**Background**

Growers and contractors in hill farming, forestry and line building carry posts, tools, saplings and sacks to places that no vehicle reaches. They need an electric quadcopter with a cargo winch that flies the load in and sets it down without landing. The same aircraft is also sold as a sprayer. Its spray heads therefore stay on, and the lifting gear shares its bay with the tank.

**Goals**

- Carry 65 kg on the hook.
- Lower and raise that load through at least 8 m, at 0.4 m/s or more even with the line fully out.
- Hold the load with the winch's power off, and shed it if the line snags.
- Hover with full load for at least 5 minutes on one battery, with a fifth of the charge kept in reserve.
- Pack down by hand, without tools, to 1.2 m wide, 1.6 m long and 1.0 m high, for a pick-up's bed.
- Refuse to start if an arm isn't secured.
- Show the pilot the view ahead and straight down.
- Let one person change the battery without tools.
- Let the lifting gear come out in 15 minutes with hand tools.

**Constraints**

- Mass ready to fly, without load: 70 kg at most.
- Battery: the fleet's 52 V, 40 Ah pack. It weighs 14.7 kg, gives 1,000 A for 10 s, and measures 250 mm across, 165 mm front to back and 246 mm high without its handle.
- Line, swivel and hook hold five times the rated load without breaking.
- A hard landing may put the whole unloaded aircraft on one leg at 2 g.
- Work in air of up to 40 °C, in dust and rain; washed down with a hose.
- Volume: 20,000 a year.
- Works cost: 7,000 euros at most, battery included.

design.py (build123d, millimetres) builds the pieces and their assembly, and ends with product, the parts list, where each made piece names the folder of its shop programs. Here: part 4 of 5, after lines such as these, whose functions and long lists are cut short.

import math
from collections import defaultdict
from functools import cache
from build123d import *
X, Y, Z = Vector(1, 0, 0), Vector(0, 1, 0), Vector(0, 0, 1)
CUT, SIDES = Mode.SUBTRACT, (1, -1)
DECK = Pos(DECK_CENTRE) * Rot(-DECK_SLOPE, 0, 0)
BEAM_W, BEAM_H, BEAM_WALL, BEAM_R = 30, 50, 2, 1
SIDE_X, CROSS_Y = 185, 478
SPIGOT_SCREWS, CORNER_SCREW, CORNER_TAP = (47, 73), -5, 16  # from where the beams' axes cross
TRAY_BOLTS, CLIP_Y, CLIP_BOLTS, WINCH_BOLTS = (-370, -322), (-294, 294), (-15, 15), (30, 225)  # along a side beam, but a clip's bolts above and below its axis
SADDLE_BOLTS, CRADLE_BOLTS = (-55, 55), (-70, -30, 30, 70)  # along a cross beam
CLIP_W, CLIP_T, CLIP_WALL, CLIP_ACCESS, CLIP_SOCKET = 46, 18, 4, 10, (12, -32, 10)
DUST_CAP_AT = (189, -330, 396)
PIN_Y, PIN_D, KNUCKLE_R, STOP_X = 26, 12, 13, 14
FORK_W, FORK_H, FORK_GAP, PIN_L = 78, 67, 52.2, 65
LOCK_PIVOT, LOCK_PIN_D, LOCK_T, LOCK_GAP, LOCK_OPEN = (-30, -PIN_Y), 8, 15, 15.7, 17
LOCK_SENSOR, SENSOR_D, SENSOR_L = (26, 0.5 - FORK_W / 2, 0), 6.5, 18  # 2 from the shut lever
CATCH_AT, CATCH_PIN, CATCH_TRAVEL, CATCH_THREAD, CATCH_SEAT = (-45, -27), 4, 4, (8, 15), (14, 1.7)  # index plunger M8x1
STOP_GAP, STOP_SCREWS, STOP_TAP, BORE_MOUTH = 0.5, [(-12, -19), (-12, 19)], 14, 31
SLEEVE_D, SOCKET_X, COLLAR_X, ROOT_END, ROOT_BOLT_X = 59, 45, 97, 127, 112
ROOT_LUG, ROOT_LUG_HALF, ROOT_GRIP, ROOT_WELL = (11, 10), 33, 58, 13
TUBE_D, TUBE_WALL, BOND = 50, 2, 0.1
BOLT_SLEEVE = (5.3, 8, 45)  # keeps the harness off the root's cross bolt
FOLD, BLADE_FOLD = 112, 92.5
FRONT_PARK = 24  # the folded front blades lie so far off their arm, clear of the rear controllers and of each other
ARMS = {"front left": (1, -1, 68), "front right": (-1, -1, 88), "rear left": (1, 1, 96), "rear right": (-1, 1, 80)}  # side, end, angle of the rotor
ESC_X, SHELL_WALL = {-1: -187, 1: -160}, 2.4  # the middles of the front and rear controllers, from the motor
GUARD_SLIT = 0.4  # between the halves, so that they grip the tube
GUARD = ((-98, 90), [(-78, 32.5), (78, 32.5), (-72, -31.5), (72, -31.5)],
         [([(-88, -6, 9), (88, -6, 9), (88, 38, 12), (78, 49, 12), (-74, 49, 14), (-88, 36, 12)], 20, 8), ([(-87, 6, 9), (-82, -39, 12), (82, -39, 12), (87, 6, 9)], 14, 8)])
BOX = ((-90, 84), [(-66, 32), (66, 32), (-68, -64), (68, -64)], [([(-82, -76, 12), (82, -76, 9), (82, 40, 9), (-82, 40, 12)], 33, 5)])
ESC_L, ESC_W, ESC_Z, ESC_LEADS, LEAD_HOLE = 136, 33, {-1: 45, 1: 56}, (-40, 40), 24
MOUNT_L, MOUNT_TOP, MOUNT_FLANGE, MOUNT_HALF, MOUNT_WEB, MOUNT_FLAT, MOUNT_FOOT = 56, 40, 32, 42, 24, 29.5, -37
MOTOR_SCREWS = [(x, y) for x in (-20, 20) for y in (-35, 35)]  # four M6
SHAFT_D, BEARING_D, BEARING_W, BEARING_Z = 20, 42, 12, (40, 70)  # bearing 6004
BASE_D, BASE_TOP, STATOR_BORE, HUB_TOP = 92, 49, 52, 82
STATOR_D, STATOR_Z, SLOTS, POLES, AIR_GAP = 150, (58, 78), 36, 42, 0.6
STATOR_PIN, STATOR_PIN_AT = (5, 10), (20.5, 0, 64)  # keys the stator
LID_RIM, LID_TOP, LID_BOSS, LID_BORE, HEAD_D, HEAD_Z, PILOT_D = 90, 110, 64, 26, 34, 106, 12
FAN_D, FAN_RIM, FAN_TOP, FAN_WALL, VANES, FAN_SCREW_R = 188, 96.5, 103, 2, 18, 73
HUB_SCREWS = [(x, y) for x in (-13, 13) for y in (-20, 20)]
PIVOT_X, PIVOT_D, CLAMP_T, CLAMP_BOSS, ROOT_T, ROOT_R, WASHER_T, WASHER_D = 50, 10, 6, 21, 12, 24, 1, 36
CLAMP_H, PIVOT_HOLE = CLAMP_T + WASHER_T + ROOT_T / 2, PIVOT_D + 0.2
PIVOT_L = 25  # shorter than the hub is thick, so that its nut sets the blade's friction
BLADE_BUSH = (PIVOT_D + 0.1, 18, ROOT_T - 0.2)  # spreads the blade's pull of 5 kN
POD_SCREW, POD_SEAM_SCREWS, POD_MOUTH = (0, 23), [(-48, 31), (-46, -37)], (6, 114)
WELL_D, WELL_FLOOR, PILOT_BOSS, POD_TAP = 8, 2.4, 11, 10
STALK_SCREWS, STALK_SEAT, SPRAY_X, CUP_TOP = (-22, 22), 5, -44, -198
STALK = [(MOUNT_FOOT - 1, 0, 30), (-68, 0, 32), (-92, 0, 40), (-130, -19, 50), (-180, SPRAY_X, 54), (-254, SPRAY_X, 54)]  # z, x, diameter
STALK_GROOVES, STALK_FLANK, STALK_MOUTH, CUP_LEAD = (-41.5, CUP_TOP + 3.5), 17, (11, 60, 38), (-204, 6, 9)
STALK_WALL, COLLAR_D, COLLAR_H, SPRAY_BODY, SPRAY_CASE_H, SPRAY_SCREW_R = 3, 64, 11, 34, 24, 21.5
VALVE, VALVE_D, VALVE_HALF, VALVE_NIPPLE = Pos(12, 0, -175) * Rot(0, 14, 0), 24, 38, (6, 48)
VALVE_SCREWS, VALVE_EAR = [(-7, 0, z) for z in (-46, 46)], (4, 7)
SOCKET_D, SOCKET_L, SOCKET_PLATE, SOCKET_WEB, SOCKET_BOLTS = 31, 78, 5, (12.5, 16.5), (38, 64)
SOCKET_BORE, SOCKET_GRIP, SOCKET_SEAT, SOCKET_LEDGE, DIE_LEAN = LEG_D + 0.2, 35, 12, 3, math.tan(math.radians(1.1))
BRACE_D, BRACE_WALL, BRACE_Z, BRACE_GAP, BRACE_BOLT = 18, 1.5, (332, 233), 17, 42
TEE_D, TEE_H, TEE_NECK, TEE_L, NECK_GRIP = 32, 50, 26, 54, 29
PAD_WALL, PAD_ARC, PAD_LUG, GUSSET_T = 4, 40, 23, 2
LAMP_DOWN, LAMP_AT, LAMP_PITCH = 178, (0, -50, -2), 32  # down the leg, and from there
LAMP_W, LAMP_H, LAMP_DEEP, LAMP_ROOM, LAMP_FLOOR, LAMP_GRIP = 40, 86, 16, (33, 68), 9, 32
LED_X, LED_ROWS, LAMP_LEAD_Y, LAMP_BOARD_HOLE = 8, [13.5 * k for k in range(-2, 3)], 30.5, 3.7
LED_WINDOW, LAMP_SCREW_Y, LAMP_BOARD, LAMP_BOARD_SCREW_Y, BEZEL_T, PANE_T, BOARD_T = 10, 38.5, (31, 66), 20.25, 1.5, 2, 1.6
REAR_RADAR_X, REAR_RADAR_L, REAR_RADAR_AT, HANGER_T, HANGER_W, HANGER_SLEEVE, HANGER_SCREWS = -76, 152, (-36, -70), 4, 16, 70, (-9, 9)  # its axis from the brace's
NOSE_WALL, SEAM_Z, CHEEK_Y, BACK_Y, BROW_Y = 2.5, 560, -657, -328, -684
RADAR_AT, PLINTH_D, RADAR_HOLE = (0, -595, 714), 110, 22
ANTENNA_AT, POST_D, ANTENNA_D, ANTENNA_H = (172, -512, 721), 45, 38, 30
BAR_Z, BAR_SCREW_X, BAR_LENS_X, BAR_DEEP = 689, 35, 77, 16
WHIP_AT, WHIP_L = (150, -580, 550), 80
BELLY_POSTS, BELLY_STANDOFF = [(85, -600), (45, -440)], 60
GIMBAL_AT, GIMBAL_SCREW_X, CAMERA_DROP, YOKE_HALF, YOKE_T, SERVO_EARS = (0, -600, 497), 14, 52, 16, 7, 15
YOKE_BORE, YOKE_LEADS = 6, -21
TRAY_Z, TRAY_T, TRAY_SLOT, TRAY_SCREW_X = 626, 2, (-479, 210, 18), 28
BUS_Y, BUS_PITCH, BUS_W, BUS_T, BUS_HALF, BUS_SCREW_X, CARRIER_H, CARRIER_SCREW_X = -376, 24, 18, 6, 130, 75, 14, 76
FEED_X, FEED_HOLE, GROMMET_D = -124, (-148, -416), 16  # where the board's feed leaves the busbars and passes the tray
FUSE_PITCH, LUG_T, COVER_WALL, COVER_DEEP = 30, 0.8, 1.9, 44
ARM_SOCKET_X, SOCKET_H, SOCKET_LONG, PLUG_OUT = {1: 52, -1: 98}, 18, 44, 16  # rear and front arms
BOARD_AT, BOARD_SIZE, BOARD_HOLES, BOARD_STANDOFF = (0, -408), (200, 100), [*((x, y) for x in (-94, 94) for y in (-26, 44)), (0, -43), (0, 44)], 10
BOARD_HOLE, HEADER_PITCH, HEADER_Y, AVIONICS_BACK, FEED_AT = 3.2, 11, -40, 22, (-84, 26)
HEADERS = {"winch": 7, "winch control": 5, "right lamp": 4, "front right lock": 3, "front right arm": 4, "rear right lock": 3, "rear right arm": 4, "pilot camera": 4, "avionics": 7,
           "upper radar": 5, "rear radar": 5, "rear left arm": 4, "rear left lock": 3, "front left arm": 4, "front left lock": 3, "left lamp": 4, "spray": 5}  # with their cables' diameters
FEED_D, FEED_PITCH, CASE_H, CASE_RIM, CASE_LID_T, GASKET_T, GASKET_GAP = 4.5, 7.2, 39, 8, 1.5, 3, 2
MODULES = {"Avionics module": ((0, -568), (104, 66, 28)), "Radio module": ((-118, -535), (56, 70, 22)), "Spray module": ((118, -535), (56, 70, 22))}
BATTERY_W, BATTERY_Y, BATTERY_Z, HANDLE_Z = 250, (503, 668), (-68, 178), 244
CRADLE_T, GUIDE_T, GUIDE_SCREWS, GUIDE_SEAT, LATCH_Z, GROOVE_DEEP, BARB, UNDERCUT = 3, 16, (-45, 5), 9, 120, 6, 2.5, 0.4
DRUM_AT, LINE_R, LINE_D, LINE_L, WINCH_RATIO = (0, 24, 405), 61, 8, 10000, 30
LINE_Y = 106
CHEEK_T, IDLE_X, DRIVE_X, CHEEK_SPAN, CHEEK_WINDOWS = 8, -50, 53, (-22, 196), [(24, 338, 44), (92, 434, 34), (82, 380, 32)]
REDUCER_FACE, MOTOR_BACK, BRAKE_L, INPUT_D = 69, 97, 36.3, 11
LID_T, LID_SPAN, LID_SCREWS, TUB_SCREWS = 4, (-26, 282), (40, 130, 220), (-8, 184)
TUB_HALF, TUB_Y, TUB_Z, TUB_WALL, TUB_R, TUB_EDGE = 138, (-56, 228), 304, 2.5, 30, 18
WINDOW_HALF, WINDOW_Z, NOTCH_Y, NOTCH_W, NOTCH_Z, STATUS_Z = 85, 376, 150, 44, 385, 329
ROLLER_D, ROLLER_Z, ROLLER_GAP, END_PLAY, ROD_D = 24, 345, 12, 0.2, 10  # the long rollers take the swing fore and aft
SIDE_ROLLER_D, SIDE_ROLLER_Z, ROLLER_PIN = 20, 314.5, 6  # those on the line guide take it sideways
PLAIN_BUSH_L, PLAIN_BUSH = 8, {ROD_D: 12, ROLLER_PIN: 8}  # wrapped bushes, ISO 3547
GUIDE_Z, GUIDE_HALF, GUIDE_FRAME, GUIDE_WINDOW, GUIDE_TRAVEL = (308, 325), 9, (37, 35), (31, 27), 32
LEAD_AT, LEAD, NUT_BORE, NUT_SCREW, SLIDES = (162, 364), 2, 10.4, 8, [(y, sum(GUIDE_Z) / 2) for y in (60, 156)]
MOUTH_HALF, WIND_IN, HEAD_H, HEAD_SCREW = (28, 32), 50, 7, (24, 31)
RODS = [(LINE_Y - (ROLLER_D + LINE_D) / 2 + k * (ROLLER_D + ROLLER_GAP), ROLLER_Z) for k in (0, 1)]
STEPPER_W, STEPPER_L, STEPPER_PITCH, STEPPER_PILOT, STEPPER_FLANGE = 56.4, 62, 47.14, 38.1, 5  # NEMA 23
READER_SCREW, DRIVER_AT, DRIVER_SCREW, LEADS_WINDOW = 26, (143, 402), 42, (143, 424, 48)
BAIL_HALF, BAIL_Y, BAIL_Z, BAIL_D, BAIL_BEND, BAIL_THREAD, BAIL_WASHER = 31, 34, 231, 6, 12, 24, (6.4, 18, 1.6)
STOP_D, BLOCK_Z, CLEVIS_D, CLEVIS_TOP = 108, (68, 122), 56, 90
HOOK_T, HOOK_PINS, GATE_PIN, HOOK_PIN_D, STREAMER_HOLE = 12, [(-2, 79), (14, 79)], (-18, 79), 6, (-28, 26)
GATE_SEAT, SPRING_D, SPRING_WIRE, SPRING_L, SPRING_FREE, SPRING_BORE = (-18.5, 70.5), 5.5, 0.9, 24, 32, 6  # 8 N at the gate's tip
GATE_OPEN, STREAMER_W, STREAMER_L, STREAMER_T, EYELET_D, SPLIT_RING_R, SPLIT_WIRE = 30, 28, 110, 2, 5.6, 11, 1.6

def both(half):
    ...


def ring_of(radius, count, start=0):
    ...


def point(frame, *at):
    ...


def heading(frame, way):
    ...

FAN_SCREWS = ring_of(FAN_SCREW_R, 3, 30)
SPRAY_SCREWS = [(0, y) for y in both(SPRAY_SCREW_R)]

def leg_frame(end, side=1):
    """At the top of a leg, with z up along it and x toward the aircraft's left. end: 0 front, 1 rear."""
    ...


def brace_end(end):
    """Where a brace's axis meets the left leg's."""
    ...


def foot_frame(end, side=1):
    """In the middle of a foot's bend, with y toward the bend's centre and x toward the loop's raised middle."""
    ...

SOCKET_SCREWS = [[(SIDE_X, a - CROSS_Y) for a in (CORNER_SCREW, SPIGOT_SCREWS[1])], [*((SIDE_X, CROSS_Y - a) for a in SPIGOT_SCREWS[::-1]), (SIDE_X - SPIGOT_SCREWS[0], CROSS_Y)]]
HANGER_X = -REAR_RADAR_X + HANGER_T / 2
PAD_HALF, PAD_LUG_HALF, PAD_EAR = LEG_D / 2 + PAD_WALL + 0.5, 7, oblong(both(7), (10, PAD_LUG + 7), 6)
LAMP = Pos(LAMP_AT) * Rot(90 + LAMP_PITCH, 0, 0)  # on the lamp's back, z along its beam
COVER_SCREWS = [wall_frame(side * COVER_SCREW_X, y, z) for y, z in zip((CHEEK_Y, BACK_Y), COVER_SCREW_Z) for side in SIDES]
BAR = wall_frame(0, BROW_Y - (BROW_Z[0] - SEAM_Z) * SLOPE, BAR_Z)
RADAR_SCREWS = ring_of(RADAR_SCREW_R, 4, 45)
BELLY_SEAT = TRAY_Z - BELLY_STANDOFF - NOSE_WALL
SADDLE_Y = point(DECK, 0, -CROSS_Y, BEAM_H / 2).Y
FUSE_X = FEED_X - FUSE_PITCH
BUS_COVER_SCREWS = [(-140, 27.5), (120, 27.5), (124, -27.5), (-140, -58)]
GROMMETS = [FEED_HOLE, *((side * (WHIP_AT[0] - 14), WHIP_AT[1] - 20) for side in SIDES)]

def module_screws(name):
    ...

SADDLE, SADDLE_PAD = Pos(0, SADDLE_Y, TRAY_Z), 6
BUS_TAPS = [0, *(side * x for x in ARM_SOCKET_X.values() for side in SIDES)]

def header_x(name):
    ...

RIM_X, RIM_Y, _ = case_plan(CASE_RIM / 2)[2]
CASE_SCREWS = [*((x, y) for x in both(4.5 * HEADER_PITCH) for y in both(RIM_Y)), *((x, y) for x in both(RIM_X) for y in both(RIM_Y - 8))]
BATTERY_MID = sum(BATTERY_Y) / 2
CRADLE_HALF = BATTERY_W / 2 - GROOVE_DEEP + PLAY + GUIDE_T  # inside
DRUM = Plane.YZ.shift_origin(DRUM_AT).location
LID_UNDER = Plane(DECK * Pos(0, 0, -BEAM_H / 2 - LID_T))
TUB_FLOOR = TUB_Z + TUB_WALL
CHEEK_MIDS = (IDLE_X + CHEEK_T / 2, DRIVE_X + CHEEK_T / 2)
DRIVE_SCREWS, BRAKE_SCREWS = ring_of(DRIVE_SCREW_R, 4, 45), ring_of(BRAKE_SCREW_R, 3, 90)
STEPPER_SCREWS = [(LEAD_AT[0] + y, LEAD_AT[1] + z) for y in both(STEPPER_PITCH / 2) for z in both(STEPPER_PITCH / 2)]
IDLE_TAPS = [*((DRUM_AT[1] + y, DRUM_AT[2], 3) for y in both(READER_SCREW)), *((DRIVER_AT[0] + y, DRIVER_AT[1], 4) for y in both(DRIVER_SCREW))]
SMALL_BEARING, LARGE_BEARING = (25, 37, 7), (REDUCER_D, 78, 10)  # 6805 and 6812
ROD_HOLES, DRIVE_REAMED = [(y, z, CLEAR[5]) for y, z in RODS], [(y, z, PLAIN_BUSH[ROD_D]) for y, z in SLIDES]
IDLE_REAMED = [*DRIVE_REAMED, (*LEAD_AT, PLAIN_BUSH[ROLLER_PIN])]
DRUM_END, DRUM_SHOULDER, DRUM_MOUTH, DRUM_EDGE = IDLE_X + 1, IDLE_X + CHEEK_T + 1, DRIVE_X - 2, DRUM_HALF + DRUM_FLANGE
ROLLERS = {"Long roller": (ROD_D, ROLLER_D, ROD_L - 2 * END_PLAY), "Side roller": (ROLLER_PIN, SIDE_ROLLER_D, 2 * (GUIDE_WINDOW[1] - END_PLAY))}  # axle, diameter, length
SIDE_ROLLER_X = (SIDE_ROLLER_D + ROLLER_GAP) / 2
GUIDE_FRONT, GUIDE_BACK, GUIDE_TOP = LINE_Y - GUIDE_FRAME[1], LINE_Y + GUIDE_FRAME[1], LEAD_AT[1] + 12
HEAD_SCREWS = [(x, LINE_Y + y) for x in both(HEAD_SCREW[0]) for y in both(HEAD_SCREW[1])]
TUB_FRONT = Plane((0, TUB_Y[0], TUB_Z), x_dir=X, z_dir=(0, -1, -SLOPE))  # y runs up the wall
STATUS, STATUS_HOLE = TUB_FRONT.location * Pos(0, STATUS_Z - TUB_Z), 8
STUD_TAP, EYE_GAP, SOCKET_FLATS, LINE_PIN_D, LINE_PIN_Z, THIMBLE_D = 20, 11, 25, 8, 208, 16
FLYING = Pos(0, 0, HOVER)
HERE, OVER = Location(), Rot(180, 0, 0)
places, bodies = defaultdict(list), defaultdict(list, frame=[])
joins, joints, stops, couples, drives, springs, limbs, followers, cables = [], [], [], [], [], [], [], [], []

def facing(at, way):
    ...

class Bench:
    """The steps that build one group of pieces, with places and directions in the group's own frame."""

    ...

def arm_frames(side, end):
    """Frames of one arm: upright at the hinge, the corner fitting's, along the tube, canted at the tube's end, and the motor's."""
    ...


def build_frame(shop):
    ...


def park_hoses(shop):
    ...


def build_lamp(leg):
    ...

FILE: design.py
def build_loop(loop, side, hand):
    loop.put(f"{hand} landing loop")
    for end, which in enumerate(("Front", "Rear")):
        foot = loop.at(foot_frame(end, side))
        foot.put("Foot pad", Rot(0, 180, 0), -Z, 40)
        if (side, end) == (-1, 0):
            foot.put("Foot gusset", Pos(0, 0, -GUSSET_T / 2), Z, 40)
        foot.put("Foot pad", HERE, Z, 40)
        foot.bolt("Button screw M4x40", [(0, 0, 0)], Z, 2 * PAD_HALF)
        foot.bolt("Button screw M4x20", [(0, PAD_LUG, 0)], Z, 2 * PAD_LUG_HALF)
        leg, down = loop.at(leg_frame(end, side)), (brace_end(end) - leg_frame(end).position).length
        for face, half in zip(SIDES, ("left", "right")):
            leg.put(f"{which} tee {half} half", Pos(0, 0, -down) * Rot(0, 0, 90 - 90 * side), Y * (face * side), 40)
        leg.bolt("Button screw M4x40", [(0, 0, -down)], -Y, TEE_D + 1)
        if not end:
            build_lamp(leg.at(Pos(0, 0, -LAMP_DOWN)))
        leg.put(f"{which} {hand.lower()} leg socket", HERE, Z, 90)
        leg.bolt("Cap screw M5x45", [(0, 0, -d) for d in SOCKET_BOLTS], X * side, SOCKET_GRIP)

def build_gear(shop):
    gear, right, rear = shop.aside(), shop.aside(), shop.aside(Pos(0, brace_end(1).Y, BRACE_Z[1]))
    build_loop(gear, 1, "Left")
    build_loop(right, -1, "Right")
    rear.put("Rear brace")
    for side in SIDES:
        rear.put("Radar hanger", Pos(side * HANGER_X, 0), X * side, 170)
    rear.bolt("Button screw M4x35", [(x, 0, 0) for x in both(HANGER_X)], -Y, NECK_GRIP)
    rear.put("Rear radar", Pos(REAR_RADAR_X, *REAR_RADAR_AT) * Rot(0, 90, 0), -Z)
    for side in SIDES:
        rear.fasten("Button screw M4x10", [(side * (HANGER_X + HANGER_T / 2), REAR_RADAR_AT[0] + y, REAR_RADAR_AT[1]) for y in HANGER_SCREWS], X * side, 20)
    gear.put("Front brace", Pos(0, brace_end(0).Y, BRACE_Z[0]), -X)
    gear.take("rear brace", rear, -X, 80)
    gear.take("right loop", right, -X, 80)
    for end in (0, 1):
        for side in SIDES:
            gear.bolt("Button screw M4x35", [(side * (brace_end(end).X - BRACE_BOLT), brace_end(end).Y, BRACE_Z[end])], heading(leg_frame(end), -Y), NECK_GRIP)
    deck = shop.at(DECK)
    deck.take("landing gear", gear, -Z, 150)
    seats = [Vector(side * x, y, -BEAM_H / 2 - SOCKET_PLATE) for side in SIDES for screws in SOCKET_SCREWS for x, y in screws]
    deck.fasten("Cap screw M6x16", seats, -Z)


def build_motor(motor, rotor, angle):
    base = motor.put("Motor base")
    inner_rings = []
    for z, way in zip(BEARING_Z, (-Z, Z)):
        outer, inner = motor.unit({"Motor bearing outer ring": None, "Motor bearing inner ring": rotor}, Pos(0, 0, z), way)
        joins.append([outer, base, "press"])
        inner_rings.append(inner)
        if way == -Z:
            motor.put("Bearing spacer", Pos(0, 0, z + BEARING_W), Z, body=rotor)
    motor.put("Stator pin", facing(STATOR_PIN_AT, X), X, 20, join=(base, "press"))
    core, _ = motor.unit({"Stator core": None, "Stator winding": None}, HERE, Z)
    bell = motor.aside(Rot(0, 0, angle), rotor)
    lid = bell.put("Bell lid")
    shaft = bell.put("Motor shaft", HERE, Z, join=(lid, "press"))
    magnets = bell.put("Magnet ring", HERE, -Z, join=(lid, "glue"))
    bell.put("Fan cover", HERE, Z)
    bell.fasten("Button screw M3x8", [(x, y, LID_RIM + FAN_WALL) for x, y in FAN_SCREWS], Z)
    motor.take(f"{rotor} bell", bell, Z, 60)  # the press bears on the lower inner ring, so its force passes the spacer and not the balls
    motor.put("Shaft washer", Pos(0, 0, BEARING_Z[0] - 2), -Z, body=rotor)
    motor.at(HERE, rotor).fasten("Button screw M8x16", [(0, 0, BEARING_Z[0] - 2)], -Z)
    joins.extend([[core, base, "glue"], *([ring, shaft, "press"] for ring in inner_rings)])
    drives.append({"joint": rotor, "by": [core, magnets], "rated": 24, "peak": 45, "speed": 12300, "brake": False})  # about 340 N of thrust at 1,600 rpm, 560 N at 2,050


def build_spray_head(arm, name):
    head, disc = arm.aside(), f"{name} spray disc"
    foot = head.at(Pos(SPRAY_X, 0, STALK[-1][0] - COLLAR_H))
    head.put("Spray stalk")
    foot.put("Spray collar", Pos(0, 0, COLLAR_H), -Z)
    case, shaft = foot.step([foot.copy("Spray motor"), foot.copy("Spray shaft", Pos(0, 0, -SPRAY_CASE_H), disc)], -Z)
    foot.fasten("Tapping screw 3.5x25", [(x, y, -4) for x, y in SPRAY_SCREWS], -Z)
    foot.put("Spray disc", Pos(0, 0, -SPRAY_CASE_H), -Z, body=disc)
    foot.at(HERE, disc).fasten("Button screw M3x8", [(0, 0, -SPRAY_CASE_H - 15)], -Z)
    head.put("Spray valve", VALVE, -Y)
    head.at(VALVE).fasten("Tapping screw 3.5x13", [Vector(screw) - Y * VALVE_EAR[1] for screw in VALVE_SCREWS], -Y)
    arm.take(f"{name} spray head", head, -Z, 40)
    for piece, under in (("Stalk washer", STALK_SEAT), ("Cap screw M5x16", STALK_SEAT + 1)):
        arm.step([arm.copy(piece, facing((x, 0, MOUNT_FOOT - under), -Z)) for x in STALK_SCREWS], path=[heading(arm.frame, move) for move in (Z * -18, Y * -120)])
    foot.joint(disc, disc, (0, 0, 0), Z)
    drives.append({"joint": disc, "by": [case, shaft], "rated": 0.1, "peak": 0.25, "speed": 60000, "brake": False})


def build_arm(shop, name, corner):
    side, end, angle = ARMS[name]
    upright, hinge, along, tip, upper = arm_frames(side, end)
    body, lock, rotor, which = f"{name} arm", f"{name} lock", f"{name} rotor", name.split()[0].title()
    arm = shop.aside(body=body)
    tube = arm.put(f"{name.capitalize()} arm tube", along)
    arm.at(along).put("Bolt sleeve", facing((ROOT_BOLT_X, -BOLT_SLEEVE[2] / 2, 0), Y), -X, 100)
    root = arm.at(along).put("Arm root", OVER if end > 0 else HERE, -X, 100, join=(tube, "glue"))
    arm.at(hinge).put("Lock sensor", facing(LOCK_SENSOR, Y), -Y, 30, join=(root, "glue"))
    arm.at(along).bolt("Cap screw M5x65", [(ROOT_BOLT_X, 0, 0)], Y * -side, ROOT_GRIP, head_sunk=5)
    arm.put("Motor mount", upper, heading(along, X), join=(tube, "glue"))
    top = arm.at(upper)
    top.bolt("Cap screw M5x70", [(0, 0, 0)], Y, 2 * MOUNT_FLAT)
    motor = top.aside()
    build_motor(motor, rotor, angle)
    top.take(f"{name} motor", motor, Z, 30)
    top.fasten("Cap screw M6x16", [(x, y, MOUNT_FLANGE) for x, y in MOTOR_SCREWS], -Z, 100)
    seat = arm.at(tip * Pos(ESC_X[end], 0))
    seat.put(f"{which} speed controller", OVER if end > 0 else HERE, Z * -end, 30, join=(tube, "glue"))  # bedded in silicone, which seals the lead holes
    cover, (kind, (_, screws, _)) = seat.at(Plane.XZ.location), ("Controller box", BOX) if end > 0 else ("Guard", GUARD)
    for face, half in ((-1, "boss"), (1, "screw")):
        cover.put(f"{kind} {half} half", Pos(0, 0, face * GUARD_SLIT / 2), Z * face, join=(tube, "clamp"))
    cover.fasten("Tapping screw 3.5x9.5", [(x, y, WELL_FLOOR + GUARD_SLIT / 2) for x, y in screws], Z)
    if end > 0:
        build_spray_head(top, name.split()[1])
    pod = top.at(Plane.XZ.location)
    for face, half in ((-1, "boss"), (1, "screw")):
        pod.put(f"{which} pod {half} half", HERE, Z * face, 100)
        pod.fasten("Button screw M4x10", [(*POD_SCREW, face * (MOUNT_WEB + SHELL_WALL))], Z * face)
    pod.fasten("Tapping screw 3.5x13", [(x, y, WELL_FLOOR) for x, y in POD_SEAM_SCREWS], Z)
    stop_screws = shop.at(hinge).fasten("Stop screw", [(STOP_X, y, z) for y, z in STOP_SCREWS], X, 20)  # they set how tight the lock shuts
    fork = shop.at(upright, body)
    fork.take(body, arm, X, 60)
    pins = fork.step([fork.copy("Hinge pin", Pos(0, y * side * end, -PIN_L / 2)) for y in both(PIN_Y)], Z, 100)
    joins.extend([pin, root, "press"] for pin in pins)  # with retaining compound

    latch = shop.at(hinge)
    lever = latch.put("Lock lever", Pos(0, 0, -LOCK_GAP / 2), -Y, 60, lock)
    latch.put("Lock spring washer", Pos(*LOCK_PIVOT, LOCK_GAP / 2 - 0.5), -Y, 40)
    up = Z * (-side * end)
    latch.put("Lock pivot", facing(Vector(LOCK_PIVOT) - up * (BEAM_H / 2), up), up, join=(corner, "press"))
    catch, out = f"{name} catch", up * end  # at the front the knob hangs down, clear of the nose
    seat = latch.at(facing(Vector(CATCH_AT) + out * (BEAM_H / 2 - CATCH_SEAT[1]), out))
    _, plunger = seat.unit({"Catch body": None, "Catch plunger": catch}, HERE, Z, 25)
    seat.joint(catch, catch, (0, 0, 0), Z, "slide", range=[0, CATCH_TRAVEL])
    latch.joint(lock, lock, LOCK_PIVOT, -Z, range=[0, LOCK_OPEN], after={catch: CATCH_TRAVEL}, holds_by=[plunger, lever])
    spin = side * end  # diagonal rotors turn the same way
    latch.joint(f"{name} fold", body, (0, PIN_Y, 0), Z, range=[0, FOLD], after=ready_to_fold(name), holds_by=[lever, pins[1]])
    stops.extend([{"joint": f"{name} fold", "at": 0, "between": [root, stop_screws[0]]}, {"joint": f"{name} fold", "at": FOLD, "between": [root, corner]},
                  {"joint": lock, "at": 0, "between": [lever, pins[1]]}, {"joint": lock, "at": LOCK_OPEN, "between": [lever, corner]}])
    top.joint(rotor, rotor, (0, 0, HUB_TOP), Z * spin)


def ready_to_fold(name, turns=0):
    """An arm folds once its catch is drawn, its lock is open and both blades lie along it."""
    side, end, angle = ARMS[name]
    parked = side * end * (90 - angle) + (FRONT_PARK if end < 0 else 0)
    return {f"{name} catch": CATCH_TRAVEL, f"{name} lock": LOCK_OPEN, f"{name} rotor": 360 * turns + parked, f"{name} blade 1": BLADE_FOLD, f"{name} blade 2": -BLADE_FOLD}


def build_propeller(shop, name):
    side, end, angle = ARMS[name]
    top = shop.at(arm_frames(side, end)[4] * Pos(0, 0, LID_TOP) * Rot(0, 0, angle), f"{name} rotor")
    hub = top.aside()
    hub.put("Hub clamp")
    hub.fasten("Blade pivot", [(x, 0, PIVOT_L) for x in both(PIVOT_X)], -Z)
    for number in (1, 2):
        pivot, body = hub.at(Rot(0, 0, 180 * (number - 1)) * Pos(PIVOT_X, 0, CLAMP_H)), f"{name} blade {number}"
        washer = pivot.put("Blade washer", Pos(0, 0, -ROOT_T / 2 - WASHER_T), Z)
        blade = pivot.put("CCW blade" if side == end else "CW blade", HERE, Z, body=body)
        pivot.put("Blade bush", Pos(0, 0, -BLADE_BUSH[2] / 2), Z, body=body, join=(blade, "glue"))
        pivot.put("Blade washer", Pos(0, 0, ROOT_T / 2), Z)
        pivot.joint(body, body, (0, 0, 0), Z, range=both(BLADE_FOLD), holds_by=[washer, blade])  # side by side; it can swing a little further
    hub.put("Hub clamp", Pos(0, 0, 2 * CLAMP_H) * OVER, Z)
    hub.fasten("Lock nut M8", [(x, 0, 2 * CLAMP_H) for x in both(PIVOT_X)], Z)
    top.take(f"{name} propeller", hub, Z, 40)
    top.fasten("Cap screw M6x40", [(x, y, 2 * CLAMP_H) for x, y in HUB_SCREWS], Z)


BUS_Z = TRAY_Z - CARRIER_H - BUS_T  # the busbars' underside
FEED_LUGS = [Pos(FUSE_X, BUS_Y + BUS_PITCH / 2, BUS_Z - LUG_T) * Rot(0, 0, -90) * OVER, Pos(FEED_X, BUS_Y - BUS_PITCH / 2, BUS_Z) * Rot(0, 0, -140) * OVER]


def power_outlet(side, end):
    """An arm's socket; the front arms' sockets face forward."""
    return Pos(side * ARM_SOCKET_X[end], BUS_Y, BUS_Z - SOCKET_H / 2) * Rot(0, 0, 90 - 90 * end)


def build_electronics(shop):
    deck, bench, top = shop.at(DECK), shop.aside(), TRAY_Z + TRAY_T
    shop.put("Tray saddle", SADDLE, Z)
    deck.bolt("Cap screw M5x65", [(x, -CROSS_Y, 3) for x in SADDLE_BOLTS], Z, BEAM_H + 6)
    tray = bench.put("Nose tray", Pos(0, 0, TRAY_Z))
    ears = [(x, y) for name in MODULES for x, y in module_screws(name)]
    posts = [(BOARD_AT[0] + x, BOARD_AT[1] + y) for x, y in BOARD_HOLES]
    pressed = bench.fasten("Clinch nut", [(x, y, TRAY_Z) for x, y in ears], -Z, 20)
    pressed += bench.step([bench.copy("Board standoff", Pos(x, y, TRAY_Z)) for x, y in posts], -Z, 20)
    for screw in COVER_SCREWS:
        pressed += bench.at(screw).fasten("Clinch nut", [(0, 0, -NOSE_WALL - TRAY_T)], -Z, 10)
    grommets = bench.step([*(bench.copy("Grommet", Pos(x, y, TRAY_Z)) for x, y in GROMMETS), bench.copy("Edge grommet", Pos(0, TRAY_SLOT[0], TRAY_Z))], Z, 20)
    joins.extend([*([name, tray, "press"] for name in pressed), *([name, tray, "snap"] for name in grommets)])
    hung = [(side * x, y) for side in SIDES for x, y in BELLY_POSTS]
    bench.step([bench.copy("Belly standoff", Pos(x, y, TRAY_Z - BELLY_STANDOFF)) for x, y in hung], -Z)
    bench.fasten("Button screw M4x10", [(x, y, top) for x, y in hung], Z)
    carrier = bench.put("Busbar carrier", Pos(0, BUS_Y, TRAY_Z), -Z)
    bench.fasten("Tapping screw 3.5x13", [(x, BUS_Y, top) for x in both(CARRIER_SCREW_X)], Z)
    rows = [BUS_Y + y for y in both(BUS_PITCH / 2)]
    bench.step([bench.copy("Busbar", Pos(0, y, BUS_Z)) for y in rows], -Z)
    bench.fasten("Tapping screw 3.5x13", [(x, y, BUS_Z) for x in both(BUS_SCREW_X) for y in rows], -Z)
    bench.put("Fuse insert", Pos(FUSE_X, rows[1], BUS_Z) * OVER, -Z, join=(carrier, "press"))
    bench.put("Feed fuse", Pos(FEED_X - FUSE_PITCH / 2, rows[1], BUS_Z) * OVER, -Z)
    bench.step([bench.copy("Ring terminal", lug) for lug in FEED_LUGS], -Z)
    bench.fasten("Button screw M5x8", [(FEED_X, rows[1], BUS_Z - LUG_T), *(point(lug, 0, 0, LUG_T) for lug in FEED_LUGS)], -Z)
    outlets = [("Main", power_outlet(0, 1)), *(("Arm", power_outlet(side, end)) for side, end, _ in ARMS.values())]
    bench.step([bench.copy(f"{kind} power socket", place) for kind, place in outlets], -Z)
    bench.fasten("Cap screw M5x25", [(x, y, BUS_Z - SOCKET_H) for x in BUS_TAPS for y in rows], -Z)
    bench.put("Busbar cover", Pos(0, BUS_Y, TRAY_Z), -Z)
    bench.fasten("Tapping screw 3.5x13", [(x, BUS_Y + y, top) for x, y in BUS_COVER_SCREWS], Z)
    bench.put("Distribution board", Pos(*BOARD_AT, TRAY_Z + BOARD_STANDOFF), Z)
    bench.fasten("Button screw M3x8", [(x, y, TRAY_Z + BOARD_STANDOFF + BOARD_T) for x, y in posts], Z)
    bench.step([bench.copy(name, Pos(*at, top)) for name, (at, _) in MODULES.items()], Z)
    bench.fasten("Button screw M4x10", [(x, y, top + 3) for x, y in ears], Z)
    shop.take("electronics tray", bench, Z, 120)
    shop.fasten("Tapping screw 3.5x9.5", [(x, SADDLE_Y, top) for x in both(TRAY_SCREW_X)], Z)
    for side in SIDES:
        deck.bolt("Cap screw M5x40", [(side * (SIDE_X - TRAY_T / 2), y, 0) for y in TRAY_BOLTS], X * side, BEAM_W + TRAY_T)
    for kind, place in outlets:  # each plug latches in its socket
        shop.at(place).put(f"{kind} power plug", HERE, Y, 10, join=(f"{kind} power socket-{len(places[f'{kind} power plug']) + 1}", "press"))
    case = shop.at(Pos(*BOARD_AT, top))
    case.put("Board case", HERE, Z, join=(tray, "glue"))
    case.put("Board gasket", Pos(0, 0, CASE_H), Z)
    case.put("Board lid", Pos(0, 0, CASE_H + GASKET_GAP), Z)
    case.fasten("Tapping screw 3.5x9.5", [(x, y, CASE_H + GASKET_GAP + CASE_LID_T) for x, y in CASE_SCREWS], Z)


def build_hood(shop):
    hood = shop.aside()
    hood.put("Nose hood")
    hood.unit({"Radar base": None, "Upper radar": None}, Pos(RADAR_AT), Z)
    hood.fasten("Button screw M4x10", [Vector(RADAR_AT) + (x, y, -NOSE_WALL) for x, y in RADAR_SCREWS], -Z, 20)
    posts = [Vector(side * ANTENNA_AT[0], *ANTENNA_AT[1:]) for side in SIDES]
    hood.fasten("Positioning antenna", posts, Z)
    hood.fasten("Lock nut M8", [post - Z * NOSE_WALL for post in posts], -Z)
    bar = hood.at(BAR)
    bar.step([bar.copy("Camera bar"), *(bar.copy("Camera eye", Pos(x, 0, BAR_DEEP - 6)) for x in both(BAR_LENS_X))], Z)
    bar.bolt("Bright screw M4x25", [(x, 0, (BAR_DEEP - 2 - NOSE_WALL) / 2) for x in both(BAR_SCREW_X)], Z, BAR_DEEP - 2 + NOSE_WALL)
    shop.take("hood", hood, Z, 200)
    for screw in COVER_SCREWS:
        shop.at(screw).fasten("Bright screw M4x10", [(0, 0, 0)], Z, 20)


def build_belly(shop):
    belly = shop.aside()
    belly.put("Nose belly")
    seats = [Vector(side * WHIP_AT[0], *WHIP_AT[1:]) for side in SIDES]
    belly.step([belly.copy("Radio antenna", Pos(seat)) for seat in seats], -Z)
    belly.fasten("Lock nut M6", [seat + Z * NOSE_WALL for seat in seats], Z)
    gimbal = belly.at(Pos(GIMBAL_AT))
    gimbal.put("Camera yoke", HERE, -Z)
    gimbal.fasten("Tapping screw 3.5x13", [(x, 0, NOSE_WALL) for x in both(GIMBAL_SCREW_X)], Z)
    tilt, outer = gimbal.at(Pos(0, 0, -CAMERA_DROP)), YOKE_HALF + YOKE_T
    camera = tilt.put("Pilot camera", HERE, -Z, body="pilot camera")
    tilt.put("Camera pivot", facing((YOKE_HALF - 9, 0, 0), X), X, 40, "pilot camera", (camera, "press"))
    servo = tilt.step([tilt.copy("Tilt servo", Pos(-outer, 0)), tilt.copy("Tilt shaft", body="pilot camera")], -X, 40)
    tilt.fasten("Tapping screw 3.5x9.5", [(-outer - 3, y, 0) for y in both(SERVO_EARS)], -X, 30)
    joins.append([servo[1], camera, "press"])
    tilt.joint("camera tilt", "pilot camera", (0, 0, 0), X, range=[-15, 90])
    drives.append({"joint": "camera tilt", "by": servo, "rated": 0.1, "peak": 0.2, "speed": 90, "brake": False})
    shop.take("belly", belly, -Z, 45)
    shop.fasten("Button screw M4x10", [(side * x, y, BELLY_SEAT) for side in SIDES for x, y in BELLY_POSTS], -Z, 75)


def build_battery(shop):
    deck = shop.at(DECK)
    deck.put("Battery cradle", Pos(0, 0, BATTERY_Z[0] - CRADLE_T), Y)
    deck.bolt("Button screw M6x45", [(x, CROSS_Y + CRADLE_T / 2, 0) for x in CRADLE_BOLTS], Y, BEAM_W + CRADLE_T)
    guides = []
    for side, hand, rail in zip(SIDES, ("Left", "Right"), ("Battery latch", "Battery guide")):
        deck.put(f"{hand} battery stay", Pos(0, 0, BEAM_H / 2), Z)
        deck.fasten("Button screw M6x16", [(side * (SIDE_X - a), CROSS_Y, BEAM_H / 2 + CRADLE_T) for a in SPIGOT_SCREWS], Z)
        guides.append(deck.put(rail, Pos(side * CRADLE_HALF, BATTERY_MID) * Rot(0, 0, 90 + 90 * side), X * -side))
        for z, sheets in zip(GUIDE_SCREWS, (CRADLE_T, 2 * CRADLE_T)):
            deck.bolt("Cap screw M5x25", [(side * (CRADLE_HALF + (sheets - GUIDE_SEAT) / 2), BATTERY_MID, z)], X * -side, sheets + GUIDE_SEAT, head_sunk=GUIDE_T)
    deck.put("Battery socket", Pos(0, CROSS_Y, BEAM_H / 2), Z)
    deck.bolt("Cap screw M5x65", [(x, CROSS_Y, 3) for x in SADDLE_BOLTS], Z, BEAM_H + 6)
    battery, _ = deck.unit({"Battery": None, "Battery handle": None}, HERE, Z, 250)
    joins.append([battery, guides[0], "snap"])


def put_bushes(bench, plate, x, seats):
    for y, z, d in seats:
        bench.put(f"Plain bush {d - 2}", facing((x, y, z), X), X, 20, join=(plate, "press"))


def put_roller(bench, piece, body, place, way):
    axle, _, length = ROLLERS[piece]
    roller = bench.aside(place, body)
    shell = roller.put(piece)
    for z, end in ((0, -Z), (length - PLAIN_BUSH_L, Z)):
        roller.put(f"Plain bush {axle}", Pos(0, 0, z), end, 20, join=(shell, "press"))
    bench.take(body, roller, way, 110)
    bench.at(place).joint(body, body, (0, 0, length / 2), Z)


def build_line_guide(guide):
    frame = guide.put("Line guide")
    for side, hand, head in zip(SIDES, ("left", "right"), ("Limit sensor", "Line cutter")):
        axle = Vector(side * SIDE_ROLLER_X, LINE_Y, SIDE_ROLLER_Z)
        put_roller(guide, "Side roller", f"{hand} roller", facing(axle - Y * (GUIDE_WINDOW[1] - END_PLAY), Y), -Z)
        guide.put("Roller pin", facing(axle - Y * GUIDE_FRAME[1], Y), -Y, join=(frame, "press"))
        guide.put(head, Pos(0, LINE_Y, GUIDE_Z[1] + HEAD_H) * Rot(0, 0, 90 - 90 * side), Z)
    guide.fasten("Button screw M3x12", [(x, y, GUIDE_Z[1] + HEAD_H - 2) for x, y in HEAD_SCREWS], Z)
    for y, z in SLIDES:
        guide.put("Slide rod", facing((IDLE_X - GUIDE_TRAVEL, y, z), X), X, 110, join=(frame, "glue"))
    flank = guide.at(Plane.YZ.offset(GUIDE_HALF).location * Pos(LEAD_AT))
    nut = flank.put("Guide nut", HERE, Z)
    flank.fasten("Button screw M3x12", [(*at, 3.5) for at in ring_of(NUT_SCREW, 4)], Z)
    return nut


def build_winch(shop):
    winch = shop.aside()
    axle, lid = winch.at(DRUM), winch.at(LID_UNDER.location)
    put_bushes(winch, winch.put("Drive plate", Plane.YZ.offset(DRIVE_X).location), DRIVE_X, DRIVE_REAMED)
    case, output, sun = axle.unit({"Reducer case": None, "Reducer output": "drum", "Reducer input": "winch rotor"}, HERE, Z, 110)
    stator, rotor = axle.unit({"Winch motor": None, "Winch rotor": "winch rotor"}, HERE, Z)
    axle.fasten("Cap screw M5x20", [(x, y, REDUCER_FACE + 4) for x, y in DRIVE_SCREWS], Z)
    axle.unit({"Brake body": None, "Brake disc": "winch rotor"}, Pos(0, 0, MOTOR_BACK), Z)
    axle.fasten("Button screw M4x45", [(x, y, MOTOR_BACK + BRAKE_L) for x, y in BRAKE_SCREWS], Z)
    large = axle.unit({"Drum bearing inner ring": None, "Drum bearing outer ring": "drum"}, Pos(0, 0, DRUM_MOUTH - LARGE_BEARING[2]), -Z, 100)
    drum = axle.put("Winch drum", HERE, -Z, 100, "drum", (large[1], "press"))
    axle.put("Encoder magnet", Pos(0, 0, DRUM_END), -Z, body="drum", join=(drum, "glue"))
    axle.put("Line coil", body="drum", join=(drum, "linked"), in_place="wound")
    winch.step([winch.copy("Guide rod", facing((IDLE_X + CHEEK_T, y, z), X)) for y, z in RODS], -X, 20)
    winch.fasten("Cap screw M5x20", [(DRIVE_X + CHEEK_T, y, z) for y, z in RODS], X, 24)
    for (y, z), which in zip(RODS, ("front", "rear")):
        put_roller(winch, "Long roller", f"{which} roller", facing((IDLE_X + CHEEK_T + END_PLAY, y, z), X), -X)
    guide = winch.aside(HERE, "line guide")
    nut = build_line_guide(guide)
    winch.take("line guide", guide, -X, 150)
    stepper = winch.unit({"Guide motor": None, "Guide screw": "guide screw"}, facing((DRIVE_X + CHEEK_T, *LEAD_AT), -X), X, 120)
    winch.fasten("Button screw M4x12", [(DRIVE_X + CHEEK_T + STEPPER_FLANGE, y, z) for y, z in STEPPER_SCREWS], X)
    cheek = winch.aside()
    plate = cheek.put("Idle plate", Plane.YZ.offset(IDLE_X).location)
    put_bushes(cheek, plate, IDLE_X, IDLE_REAMED)
    small = cheek.at(DRUM).unit({"Stub bearing outer ring": None, "Stub bearing inner ring": "drum"}, Pos(0, 0, DRUM_SHOULDER - SMALL_BEARING[2]), Z)
    winch.take("idle plate", cheek, -X, 50)
    outside = winch.at(Plane.YZ.offset(IDLE_X).location)
    outside.fasten("Cap screw M5x20", [(y, z, 0) for y, z in RODS], -Z)
    outside.put("Encoder reader", Pos(*DRUM_AT[1:]), -Z)
    outside.put("Winch driver", Pos(DRIVER_AT), -Z)
    outside.fasten("Button screw M3x8", [(y, z, -3) for y, z, _ in IDLE_TAPS[:2]], -Z)
    outside.fasten("Button screw M4x10", [(y, z, -3) for y, z, _ in IDLE_TAPS[2:]], -Z)
    lid.put("Winch mount", HERE, Z)
    lid.fasten("Cap screw M5x16", [(x, y, LID_T) for x in CHEEK_MIDS for y in LID_SCREWS], Z)
    tub = winch.aside()
    housing = tub.put("Winch housing")
    tub.at(TUB_FRONT.location).put("Winch window", HERE, Z, join=(housing, "glue"))
    tub.at(STATUS).put("Status lamp", HERE, Z, join=(housing, "glue"))
    bail = tub.aside()
    bail.put("Line guard")
    under = [(x, BAIL_Y, TUB_Z - BAIL_WASHER[2]) for x in both(BAIL_HALF)]
    bail.step([bail.copy("Lock nut M6", facing(seat, -Z)) for seat in under], Z, 25)
    bail.fasten("Guard washer", under, Z, 20)
    tub.take("line guard", bail, -Z, 20)
    for piece, z in (("Guard washer", TUB_FLOOR), ("Lock nut M6", TUB_FLOOR + BAIL_WASHER[2])):
        tub.fasten(piece, [(x, BAIL_Y, z) for x in both(BAIL_HALF)], Z)
    winch.take("winch housing", tub, -Z, 200)
    winch.fasten("Button screw M4x12", [(x, y, TUB_Z) for x in CHEEK_MIDS for y in TUB_SCREWS], -Z)
    outside.put("Elbow plug", Pos(*DRIVER_AT, -34), -Z, join=("Winch driver-1", "press"))  # locked by its ring
    deck = shop.at(DECK)
    deck.take("winch", winch, -Z, 60)
    deck.bolt("Cap screw M6x65", [(side * SIDE_X, y, -LID_T / 2) for side in SIDES for y in WINCH_BOLTS], Z, BEAM_H + LID_T)

    joins.extend([[large[0], case, "press"], [small[0], plate, "press"], [small[1], drum, "press"]])
    joins.append([sun, rotor, "press"])  # the reducer's clamping hub
    paid = math.radians(LINE_R - 10)  # millimetres a degree: the mean of the four layers
    axle.joint("drum", "drum", (0, 0, 0), -Z, range=[-WIND_IN / paid, LINE_L / paid])
    axle.joint("winch rotor", "winch rotor", (0, 0, MOTOR_BACK), -Z)
    winch.joint("guide screw", "guide screw", (DRIVE_X, *LEAD_AT), X, range=both(GUIDE_TRAVEL * 360 / LEAD))
    winch.joint("line guide", "line guide", (0, *SLIDES[1]), X, "slide", range=both(GUIDE_TRAVEL))
    guide.joint("line", "line end", (0, LINE_Y, SIDE_ROLLER_Z), -Z, "cord", range=[-WIND_IN, LINE_L])
    couples.extend([{"follows": "winch rotor", "drive": "drum", "ratio": WINCH_RATIO, "between": [sun, output], "unit": True},
                    {"follows": "line", "drive": "drum", "ratio": paid, "drum": drum},
                    {"follows": "line guide", "drive": "guide screw", "ratio": -LEAD / 360, "between": [nut, stepper[1]]}])
    drives.extend([{"joint": "drum", "by": [stator, rotor], "rated": 43, "peak": 80, "speed": 700, "brake": True},
                   {"joint": "guide screw", "by": stepper, "rated": 0.6, "peak": 0.8, "speed": 2800, "brake": False}])


def build_hook(shop):
    end = shop.at(Pos(0, LINE_Y), "line end")
    tackle = end.aside()
    hook, plate = tackle.at(HERE, "hook"), Plane.XZ.offset(-HOOK_T / 2).location
    block_name = hook.put("Hook block")
    jaws, seat = hook.aside(), Vector(GATE_SEAT[0], 0, GATE_SEAT[1])
    cargo_hook = jaws.put("Cargo hook", plate)
    spring = jaws.put("Gate spring", facing(seat, X), -X, 25)
    gate = jaws.put("Hook gate", plate, Y, 20, "hook gate")
    hook.take("hook and gate", jaws, -Z, 40)
    springs.append({"copy": spring, "from": ["hook", point(hook.frame, seat + X * SPRING_L)], "to": ["hook gate", point(hook.frame, seat)]})
    for x, z in (*HOOK_PINS, GATE_PIN):
        hook.put("Hook pin", facing((x, -20, z), Y), -Y, join=(block_name, "press"))
    ring_at = Pos(STREAMER_HOLE[0], 0, STREAMER_HOLE[1] - SPLIT_RING_R)
    ring = hook.put("Split ring", ring_at * Rot(0, 90, 0), join=(cargo_hook, "linked"), in_place="opened")
    tag = hook.at(ring_at * Pos(0, STREAMER_T / 2, -SPLIT_RING_R - (EYELET_D - SPLIT_WIRE) / 2) * Plane.XZ.location)
    eyelet = tag.put("Eyelet", join=(ring, "linked"), in_place="threaded")
    tag.put("Streamer", join=(eyelet, "crimp"), in_place="threaded")
    tackle.unit({"Swivel ring": None, "Swivel stud": "hook"}, HERE, Z)
    tackle.put("Line socket", HERE, Z)
    clevis = tackle.at(facing((0, 0, LINE_PIN_Z), X))
    tackle.put("Thimble", facing((0, 0, LINE_PIN_Z), X), Z)
    clevis.fasten("Line pin", [(0, 0, -SOCKET_FLATS / 2)], Z)
    clevis.fasten("Lock nut M6", [(0, 0, -SOCKET_FLATS / 2)], -Z)
    end.put("Line marker", Pos(0, 0, GUIDE_Z[1] - WIND_IN - 5), -Z, 20)  # it comes up to the limit sensor wherever the guide stands
    end.take("hook", tackle, -Z, 40)
    end.joint("hook swivel", "hook", (0, 0, BLOCK_Z[1]), Z)
    hook.joint("hook gate", "hook gate", (GATE_PIN[0], 0, GATE_PIN[1]), -Y, range=[0, GATE_OPEN])
    stops.append({"joint": "hook gate", "at": 0, "between": [gate, cargo_hook]})


# ======== Cables

THROUGH_CLIP = [(y - 15, y + 15) for y in CLIP_Y]


def run(body, frame, *spots):
    return [(body, point(FLYING * frame, spot)) for spot in spots]


def lay(d, finish, *runs):
    way = [spot for part in runs for spot in part]
    legs = [(b[1] - a[1]).normalized() for a, b in zip(way, way[1:])]
    headings = [legs[0], *((a + b).normalized() for a, b in zip(legs, legs[1:])), legs[-1]]
    cables.append({"d": d, "finish": finish, "through": [[body, at, to] for (body, at), to in zip(way, headings)]})


def from_header(name, down=True):
    """Up from a plug of the distribution board, out through its notch in the case, and down through the tray's slot."""
    x, y, z = header_x(name), BOARD_AT[1] + HEADER_Y, TRAY_Z + TRAY_T + CASE_H - HEADERS[name] / 2
    y, rim = y + AVIONICS_BACK * (name == "avionics"), BOARD_AT[1] - RIM_Y
    dive = [(x, TRAY_SLOT[0] - 4, z - 14), (x, TRAY_SLOT[0], TRAY_Z + 4), (x, TRAY_SLOT[0], TRAY_Z - 10)] * down
    return run("frame", HERE, (x, y, TRAY_Z + BOARD_STANDOFF + BOARD_T), (x, y, z - 13), (x, rim + 3, z), (x, rim - 3, z), *dive)


def along_beam(side, lane, ys=(*THROUGH_CLIP[0], 0, *THROUGH_CLIP[1])):
    return run("frame", DECK, *((side * lane[0], y, lane[1]) for y in ys))


def through_hinge(name, lane):
    """The harness wears a braided sleeve where it passes the corner fitting and the hinge"""
    return run("frame", arm_frames(*ARMS[name][:2])[0], *((x, *lane) for x in (-112, -90, 6)))


def into_arm(name, lane, far):
    """Along the tube as far as that place before the motor. Three loose turns hold 80 mm, of which folding draws out 65."""
    _, _, tube, tip, _ = arm_frames(*ARMS[name][:2])
    (y, z), body = lane, f"{name} arm"
    past_bolt = z + math.copysign(5, z)
    slack = [(ROOT_BOLT_X + 40 + 9 * k, y + across, z + up) for k, (across, up) in enumerate(ring_of(11, 8) * 3)]
    return (through_hinge(name, lane) + run(body, tube, (24, y, z), (60, y, past_bolt), (ROOT_BOLT_X, y, past_bolt), *slack, *((slack[-1][0] + on, y, past_bolt) for on in (14, 24)))
            + run(body, tip, *((x, y, past_bolt) for x in sorted({ESC_X[ARMS[name][1]] + ESC_LEADS[0] - 45, far}))))

def wire_arm(name):
    side, end, _ = ARMS[name]
    _, hinge, tube, tip, motor = arm_frames(side, end)
    body, rear = f"{name} arm", end > 0
    guard = tip * Pos(ESC_X[end], 0) * (OVER if rear else HERE)
    far = ESC_X[end] + ESC_LEADS[0] - 45

    def to_controller(x, y):
        return run(body, guard, (ESC_LEADS[0] + x - 12, -end * y, 6), (ESC_LEADS[0] + x, -end * y, 18), (ESC_LEADS[0] + x, -end * y, TUBE_D / 2 - 4))

    for pole, colour in zip(SIDES, ("red", "black")):
        plug = run("frame", power_outlet(side, end), (pole * 5, SOCKET_LONG / 2 + PLUG_OUT, 0), (pole * 5, SOCKET_LONG / 2 + PLUG_OUT + 8, 0))
        lay(7, f"{colour} rubber", plug, along_beam(side, (150 + 4 * pole * side, 6), (-170, 0, *THROUGH_CLIP[1])) * rear, into_arm(name, (-4 * pole, -end * 5), far), to_controller(2, -4 * pole))
    under_tray = run("frame", HERE, (side * 75, -450, 578), (side * 128, -400, 566)) if rear else run("frame", HERE, (side * 85, -462, 586))
    lay(4, "grey rubber", from_header(body), under_tray, along_beam(side, (156, -2)) * rear, into_arm(name, (-8.5, end * 1.5), far), to_controller(-6, -3))
    hand = side * end
    bight = run(body, tube, (24, -7 * hand, 6 * end), (75, -13 * hand, 8 * end), (90, 0, 17 * end), (75, 14 * hand, 8 * end)) + run(body, hinge, (38, -6, 0), (28, -11, 0), Vector(LOCK_SENSOR) + Y * SENSOR_L)
    lay(3, "black rubber", from_header(f"{name} lock"), under_tray, along_beam(side, (151, -2)) * rear, through_hinge(name, (-7 * hand, 6 * end)), bight)
    for y in (-7, 0, 7):  # each phase lead parts at a bullet plug inside the pod
        lay(7, "black rubber", run(body, guard, (ESC_LEADS[1], -end * y, TUBE_D / 2 - 4), (ESC_LEADS[1], -end * y, 17), (ESC_LEADS[1] + 16, -end * y, 4)),
            run(body, motor, (-40, y, 9), (26, y, 10), (50, y, 22), (56, y, 40), (56, y, STATOR_Z[0] - 5)))
    if rear:
        (x, y), (_, length, _) = MODULES["Spray module"]
        x, y = x - 22 + 5 * side, y + length / 2

        def down_stalk(across):
            return run(body, motor, (20, across, -10), (35, across, -18), (35, across, MOUNT_FOOT - 4), (30, across, -64))

        lay(4, "black rubber", run("frame", HERE, (x, y, TRAY_Z + 14), (x, y + 10, TRAY_Z + 14), (x, TRAY_SLOT[0], TRAY_Z), (x, TRAY_SLOT[0] + 4, 600), (side * 110, -418, 568)),
            along_beam(side, (146, -2)), into_arm(name, (8.5, -1.5), -100), down_stalk(6),
            run(body, motor, (14, 20, -96), (-12, 28, -135), *((SPRAY_X + CUP_LEAD[2], y, CUP_LEAD[0] + z) for y, z in ((34, 14), (29, 0), (14, 0))), (SPRAY_X, 0, STALK[-1][0] - COLLAR_H + 52)))
        park, (nipple, tip_z), inlet = SIDE_X - BEAM_W / 2 - CLIP_SOCKET[0], VALVE_NIPPLE, STALK[-1][0] - COLLAR_H - 8
        lay(8, "light grey plastic", run("frame", DECK, *((side * x, y, z) for x, y, z in ((park, CLIP_Y[0] + 24, CLIP_SOCKET[1] - 22), (park, CLIP_Y[0] + 40, CLIP_SOCKET[1] - 22), (172, -110, -92),
                                                                                           (175, 80, -62), (168, 270, -52), (135, 360, -40), (128, 410, -8)))),
            into_arm(name, (0, 6.5), -100), run(body, motor, (22, -4, 6)), down_stalk(-3)[1:], run(body, motor * VALVE, (nipple, 0, tip_z + 14), (nipple, 0, tip_z)))
        lay(8, "light grey plastic", run(body, motor * VALVE, (nipple, 0, -tip_z), (nipple, 0, -tip_z - 8)), run(body, motor, (SPRAY_X + 54, 0, inlet + 18), (SPRAY_X + 44, 0, inlet), (SPRAY_X + 36, 0, inlet)))


def wire_body():
    top, black = TRAY_Z + TRAY_T, "black rubber"
    (_, avionics_y), (avionics_w, avionics_l, _) = MODULES["Avionics module"]
    (radio_x, radio_y), (radio_w, radio_l, _) = MODULES["Radio module"]
    board_top, plug_y = TRAY_Z + BOARD_STANDOFF + BOARD_T, SOCKET_LONG / 2 + PLUG_OUT
    for side, hand, colour in zip(SIDES, ("left", "right"), ("red rubber", black)):
        lay(13, colour, run("frame", power_outlet(0, 1), (side * 10, plug_y, 0), (side * 10, plug_y + 10, 0)), run("frame", DECK, (side * 60, -215, 6), (side * 125, -110, 0)),
            along_beam(side, (136, 0), (0, *THROUGH_CLIP[1])), run("frame", DECK, (side * 70, 395, 25), (side * 22, CROSS_Y - 30, 42), (side * 22, CROSS_Y - BEAM_W / 2 + 1, 42)))
        feed, hole, notch = Vector(BOARD_AT) + (FEED_AT[0], FEED_AT[1] + side * FEED_PITCH / 2, board_top), Vector(FEED_HOLE[0] - 2.5 * side, FEED_HOLE[1]), top + CASE_H - FEED_D / 2
        lay(FEED_D, colour, run("frame", FEED_LUGS[side < 0], (20.3, 0, 3), (26, 0, 3)),
            run("frame", HERE, hole + Z * (TRAY_Z - 6), hole + Z * (top + 10), *((x, feed.Y, notch) for x in (-RIM_X - 12, 4 - RIM_X)), feed + Z * 16, feed))
        x, y, z = side * ANTENNA_AT[0], *ANTENNA_AT[1:]
        lay(3, black, run("frame", HERE, (x, y, z - 14), (x, y, z - 40), (side * 150, y + 20, 668), *((along, y + 24, 662) for along in (120, 0, -80) if side > 0),
                          (radio_x + 10 * side, radio_y + radio_l / 2 + 14, top + 18), (radio_x + 10 * side, radio_y + radio_l / 2, top + 14)))
        x, y, z = side * WHIP_AT[0], *WHIP_AT[1:]
        across = [(80, -615, top + 9), (-80, -615, top + 9)] * (side > 0)
        lay(3, black, run("frame", HERE, (x, y, z + 11), (x, y, z + 25), *((x - 14 * side, y - 20, TRAY_Z + up) for up in (-10, 8)), *across, (radio_x + 10 * side, radio_y - radio_l / 2 - 12, top + 12),
                          (radio_x + 10 * side, radio_y - radio_l / 2, top + 12)))
        leg = leg_frame(0, side)
        lay(4, black, from_header(f"{hand} lamp"), run("frame", HERE, (side * 100, -450, 572), (side * 150, -440, 552)), run("frame", leg, (-side * 32, 4, -40), (-side * 30, -6, -70), (-side * 17, -10, -110)),
            run("frame", leg * Pos(0, 0, -LAMP_DOWN) * LAMP, *((0, LAMP_LEAD_Y, z) for z in (-14, 0, LAMP_FLOOR))))
    for name, x, y in (("avionics", 0, avionics_y + avionics_l / 2), ("spray", -radio_x, radio_y + radio_l / 2)):
        lay(HEADERS[name], black, from_header(name, False), run("frame", HERE, (x, y + 8, top + 14), (x, y, top + 12)))
    lay(5, black, run("frame", HERE, (-avionics_w / 2, radio_y - 16, top + 12), (radio_x + radio_w / 2, radio_y - 16, top + 12)))
    lay(2, black, run("frame", HERE, (radio_x + 18, radio_y + radio_l / 2, top + 14), (radio_x + 18, radio_y + radio_l / 2 + 12, top + 14), (radio_x + 22, TRAY_SLOT[0], TRAY_Z), (-80, -470, 580), (-4, -560, 528)),
        run("frame", Pos(GIMBAL_AT), (-3, 0, 8), (-3, 0, -12), (-3, 12, YOKE_LEADS), (-5, 24, 10 - CAMERA_DROP)), run("pilot camera", Pos(GIMBAL_AT), (-5, 13, -CAMERA_DROP)))
    lay(5, black, from_header("upper radar", False), run("frame", HERE, (6, -560, 672), Vector(RADAR_AT) - Z * 16, RADAR_AT))
    lay(4, black, run("frame", HERE, (0, avionics_y - avionics_l / 2, top + 18), (0, -625, top + 22)), run("frame", BAR, (0, 0, -18), (0, 0, 0)))
    lay(4, black, from_header("pilot camera"), run("frame", HERE, (-8, -478, 555), (0, -560, 528)),
        run("frame", Pos(GIMBAL_AT), (0, -1, 8), (0, 0, -12), (0, 12, YOKE_LEADS), (0, 24, 10 - CAMERA_DROP)), run("pilot camera", Pos(GIMBAL_AT), (0, 13, -CAMERA_DROP)))
    lay(2, black, run("frame", HERE, (20, avionics_y + avionics_l / 2, top + 12), (20, -500, top + 12), (17, TRAY_SLOT[0], TRAY_Z), (8, -478, 555), (4, -560, 528)),
        run("frame", Pos(GIMBAL_AT), (3, 0, 8), (3, 0, -12), (3, 12, YOKE_LEADS), (0, 20, YOKE_LEADS), (-24, 18, -30), (-YOKE_HALF - YOKE_T - 8, 0, 11 - CAMERA_DROP)))
    lay(2, "grey fabric", run("frame", DECK, (SIDE_X - BEAM_W / 2 - CLIP_SOCKET[0] + 11, CLIP_Y[0], CLIP_SOCKET[1] - 28)), run("frame", HERE, Vector(DUST_CAP_AT) + Z * 70, DUST_CAP_AT))
    plug = Vector(IDLE_X - 34 - 68, DRIVER_AT[0] - 18, DRIVER_AT[1])
    for name, lane, up in (("winch", 148, -2.5), ("winch control", 140, 3.5)):
        x = header_x(name)
        lay(HEADERS[name], black, from_header(name), run("frame", HERE, (x, -440, 566), (x - 6, -380, 556)), along_beam(-1, (lane, -12), THROUGH_CLIP[0]), run("frame", DECK, (-lane - 12, -120, -50)),
            run("frame", HERE, plug + (0, -40, up), plug + Z * up))
    leg, radar = leg_frame(1), Vector(-REAR_RADAR_X, brace_end(1).Y + REAR_RADAR_AT[0] - 20, BRACE_Z[1] + REAR_RADAR_AT[1] + 18)
    lay(5, black, from_header("rear radar"), run("frame", HERE, (24, -440, 575), (60, -380, 562)), along_beam(1, (146, -12)), run("frame", DECK, (150, 420, -35)),
        run("frame", leg, (-27, -8, -60), (-17, -8, -120), (-22, -14, -195)), run("frame", HERE, (150, brace_end(1).Y - 16, BRACE_Z[1]), radar + (52, 0, 8), radar + X * 15, radar))


def wire_winch():
    (y, z), x, black = DRIVER_AT, IDLE_X, "black rubber"
    (axis_y, axis_z), window = DRUM_AT[1:], Vector(CHEEK_MIDS[1], *LEADS_WINDOW[:2])
    motor_x, brake_x, stepper_x = MOTOR_BACK - 12, MOTOR_BACK + 24, DRIVE_X + STEPPER_L
    lay(7, black, run("frame", HERE, (x, y, z + 16), (0, y, z + 18), window - Y * 6, (motor_x, axis_y + 70, axis_z), (motor_x, axis_y + 40, axis_z)))
    lay(3, "red rubber", run("frame", HERE, (x, y + 10, z + 24), (0, y + 10, z + 26), window + (0, 4, 8), (brake_x, axis_y + 70, axis_z), (brake_x, axis_y + 43, axis_z)))
    lay(3, black, run("frame", HERE, (x - 20, y - DRIVER_SCREW + 6, z), (x - 20, axis_y + 25, axis_z + 4), (x - 11, axis_y + 5, axis_z)))
    lay(6, black, run("frame", HERE, (x, y + 14, z + 8), (0, y + 14, z + 10), window + (0, 12, -6), (stepper_x - 20, LEAD_AT[0], window.Z - 6), (stepper_x, LEAD_AT[0], LEAD_AT[1] + STEPPER_W / 2)))
    for side in SIDES:  # the limit sensor's and the cutter's leads follow the guide in a loop
        lay(2.5, black, run("frame", HERE, (x, y - 14 + 2 * side, z), (x + 14, y - 14 + 2 * side, z + 6), (-20, y - 14 + 2 * side, z + 30)),
            run("line guide", HERE, *((side * across, GUIDE_BACK + back, GUIDE_Z[1] + up) for across, back, up in ((3, 2, 70), (4, 5, 40), (6, 5, 10), (8.5, 0, 3.5)))))
    lay(3, black, run("frame", HERE, (x - 20, y - DRIVER_SCREW + 6, z - 24), (x - 20, axis_y, STATUS_Z + 15), (x - 16, TUB_Y[0] + 36, STATUS_Z)), run("frame", STATUS, (-14, 0, -26), (0, 0, -12)))
    roller = Vector(0, *RODS[0]) + Y.rotate(Axis.X, 17) * ((ROLLER_D + LINE_D) / 2)
    lay(LINE_D, "grey fabric", run("frame", HERE, Vector(DRUM_AT) + Y.rotate(Axis.X, 17) * (LINE_R + 4), roller), run("line guide", HERE, (0, LINE_Y, ROLLER_Z - 5), (0, LINE_Y, SIDE_ROLLER_Z)))
    throat = Vector(0, LINE_Y, LINE_PIN_Z + 36)
    lay(LINE_D, "grey fabric", run("line guide", HERE, (0, LINE_Y, SIDE_ROLLER_Z)), run("line end", HERE, throat + Z * 8, throat, *((0, LINE_Y + u, LINE_PIN_Z - v) for u, v in ring_of((THIMBLE_D + LINE_D) / 2, 8)[:5]), throat))


def build_aircraft():
    shop = Bench(FLYING)
    corners = build_frame(shop)
    build_gear(shop)
    for name, (side, end, _) in ARMS.items():
        build_arm(shop, name, corners[side, end])
        wire_arm(name)
    for build in (build_electronics, build_hood, build_belly, park_hoses, build_winch, build_hook):
        build(shop)
    for name in ARMS:
        build_propeller(shop, name)
    build_battery(shop)
    wire_body()
    wire_winch()
    return shop.steps


# ======== Materials, and what is bought

BLACK, GREY, PAINTED = "#1c1c1e plastic", "#a4a6b2 plastic", "#1c1c1e paint"
ANODISED, SILVER = "black anodised", "grey anodised"
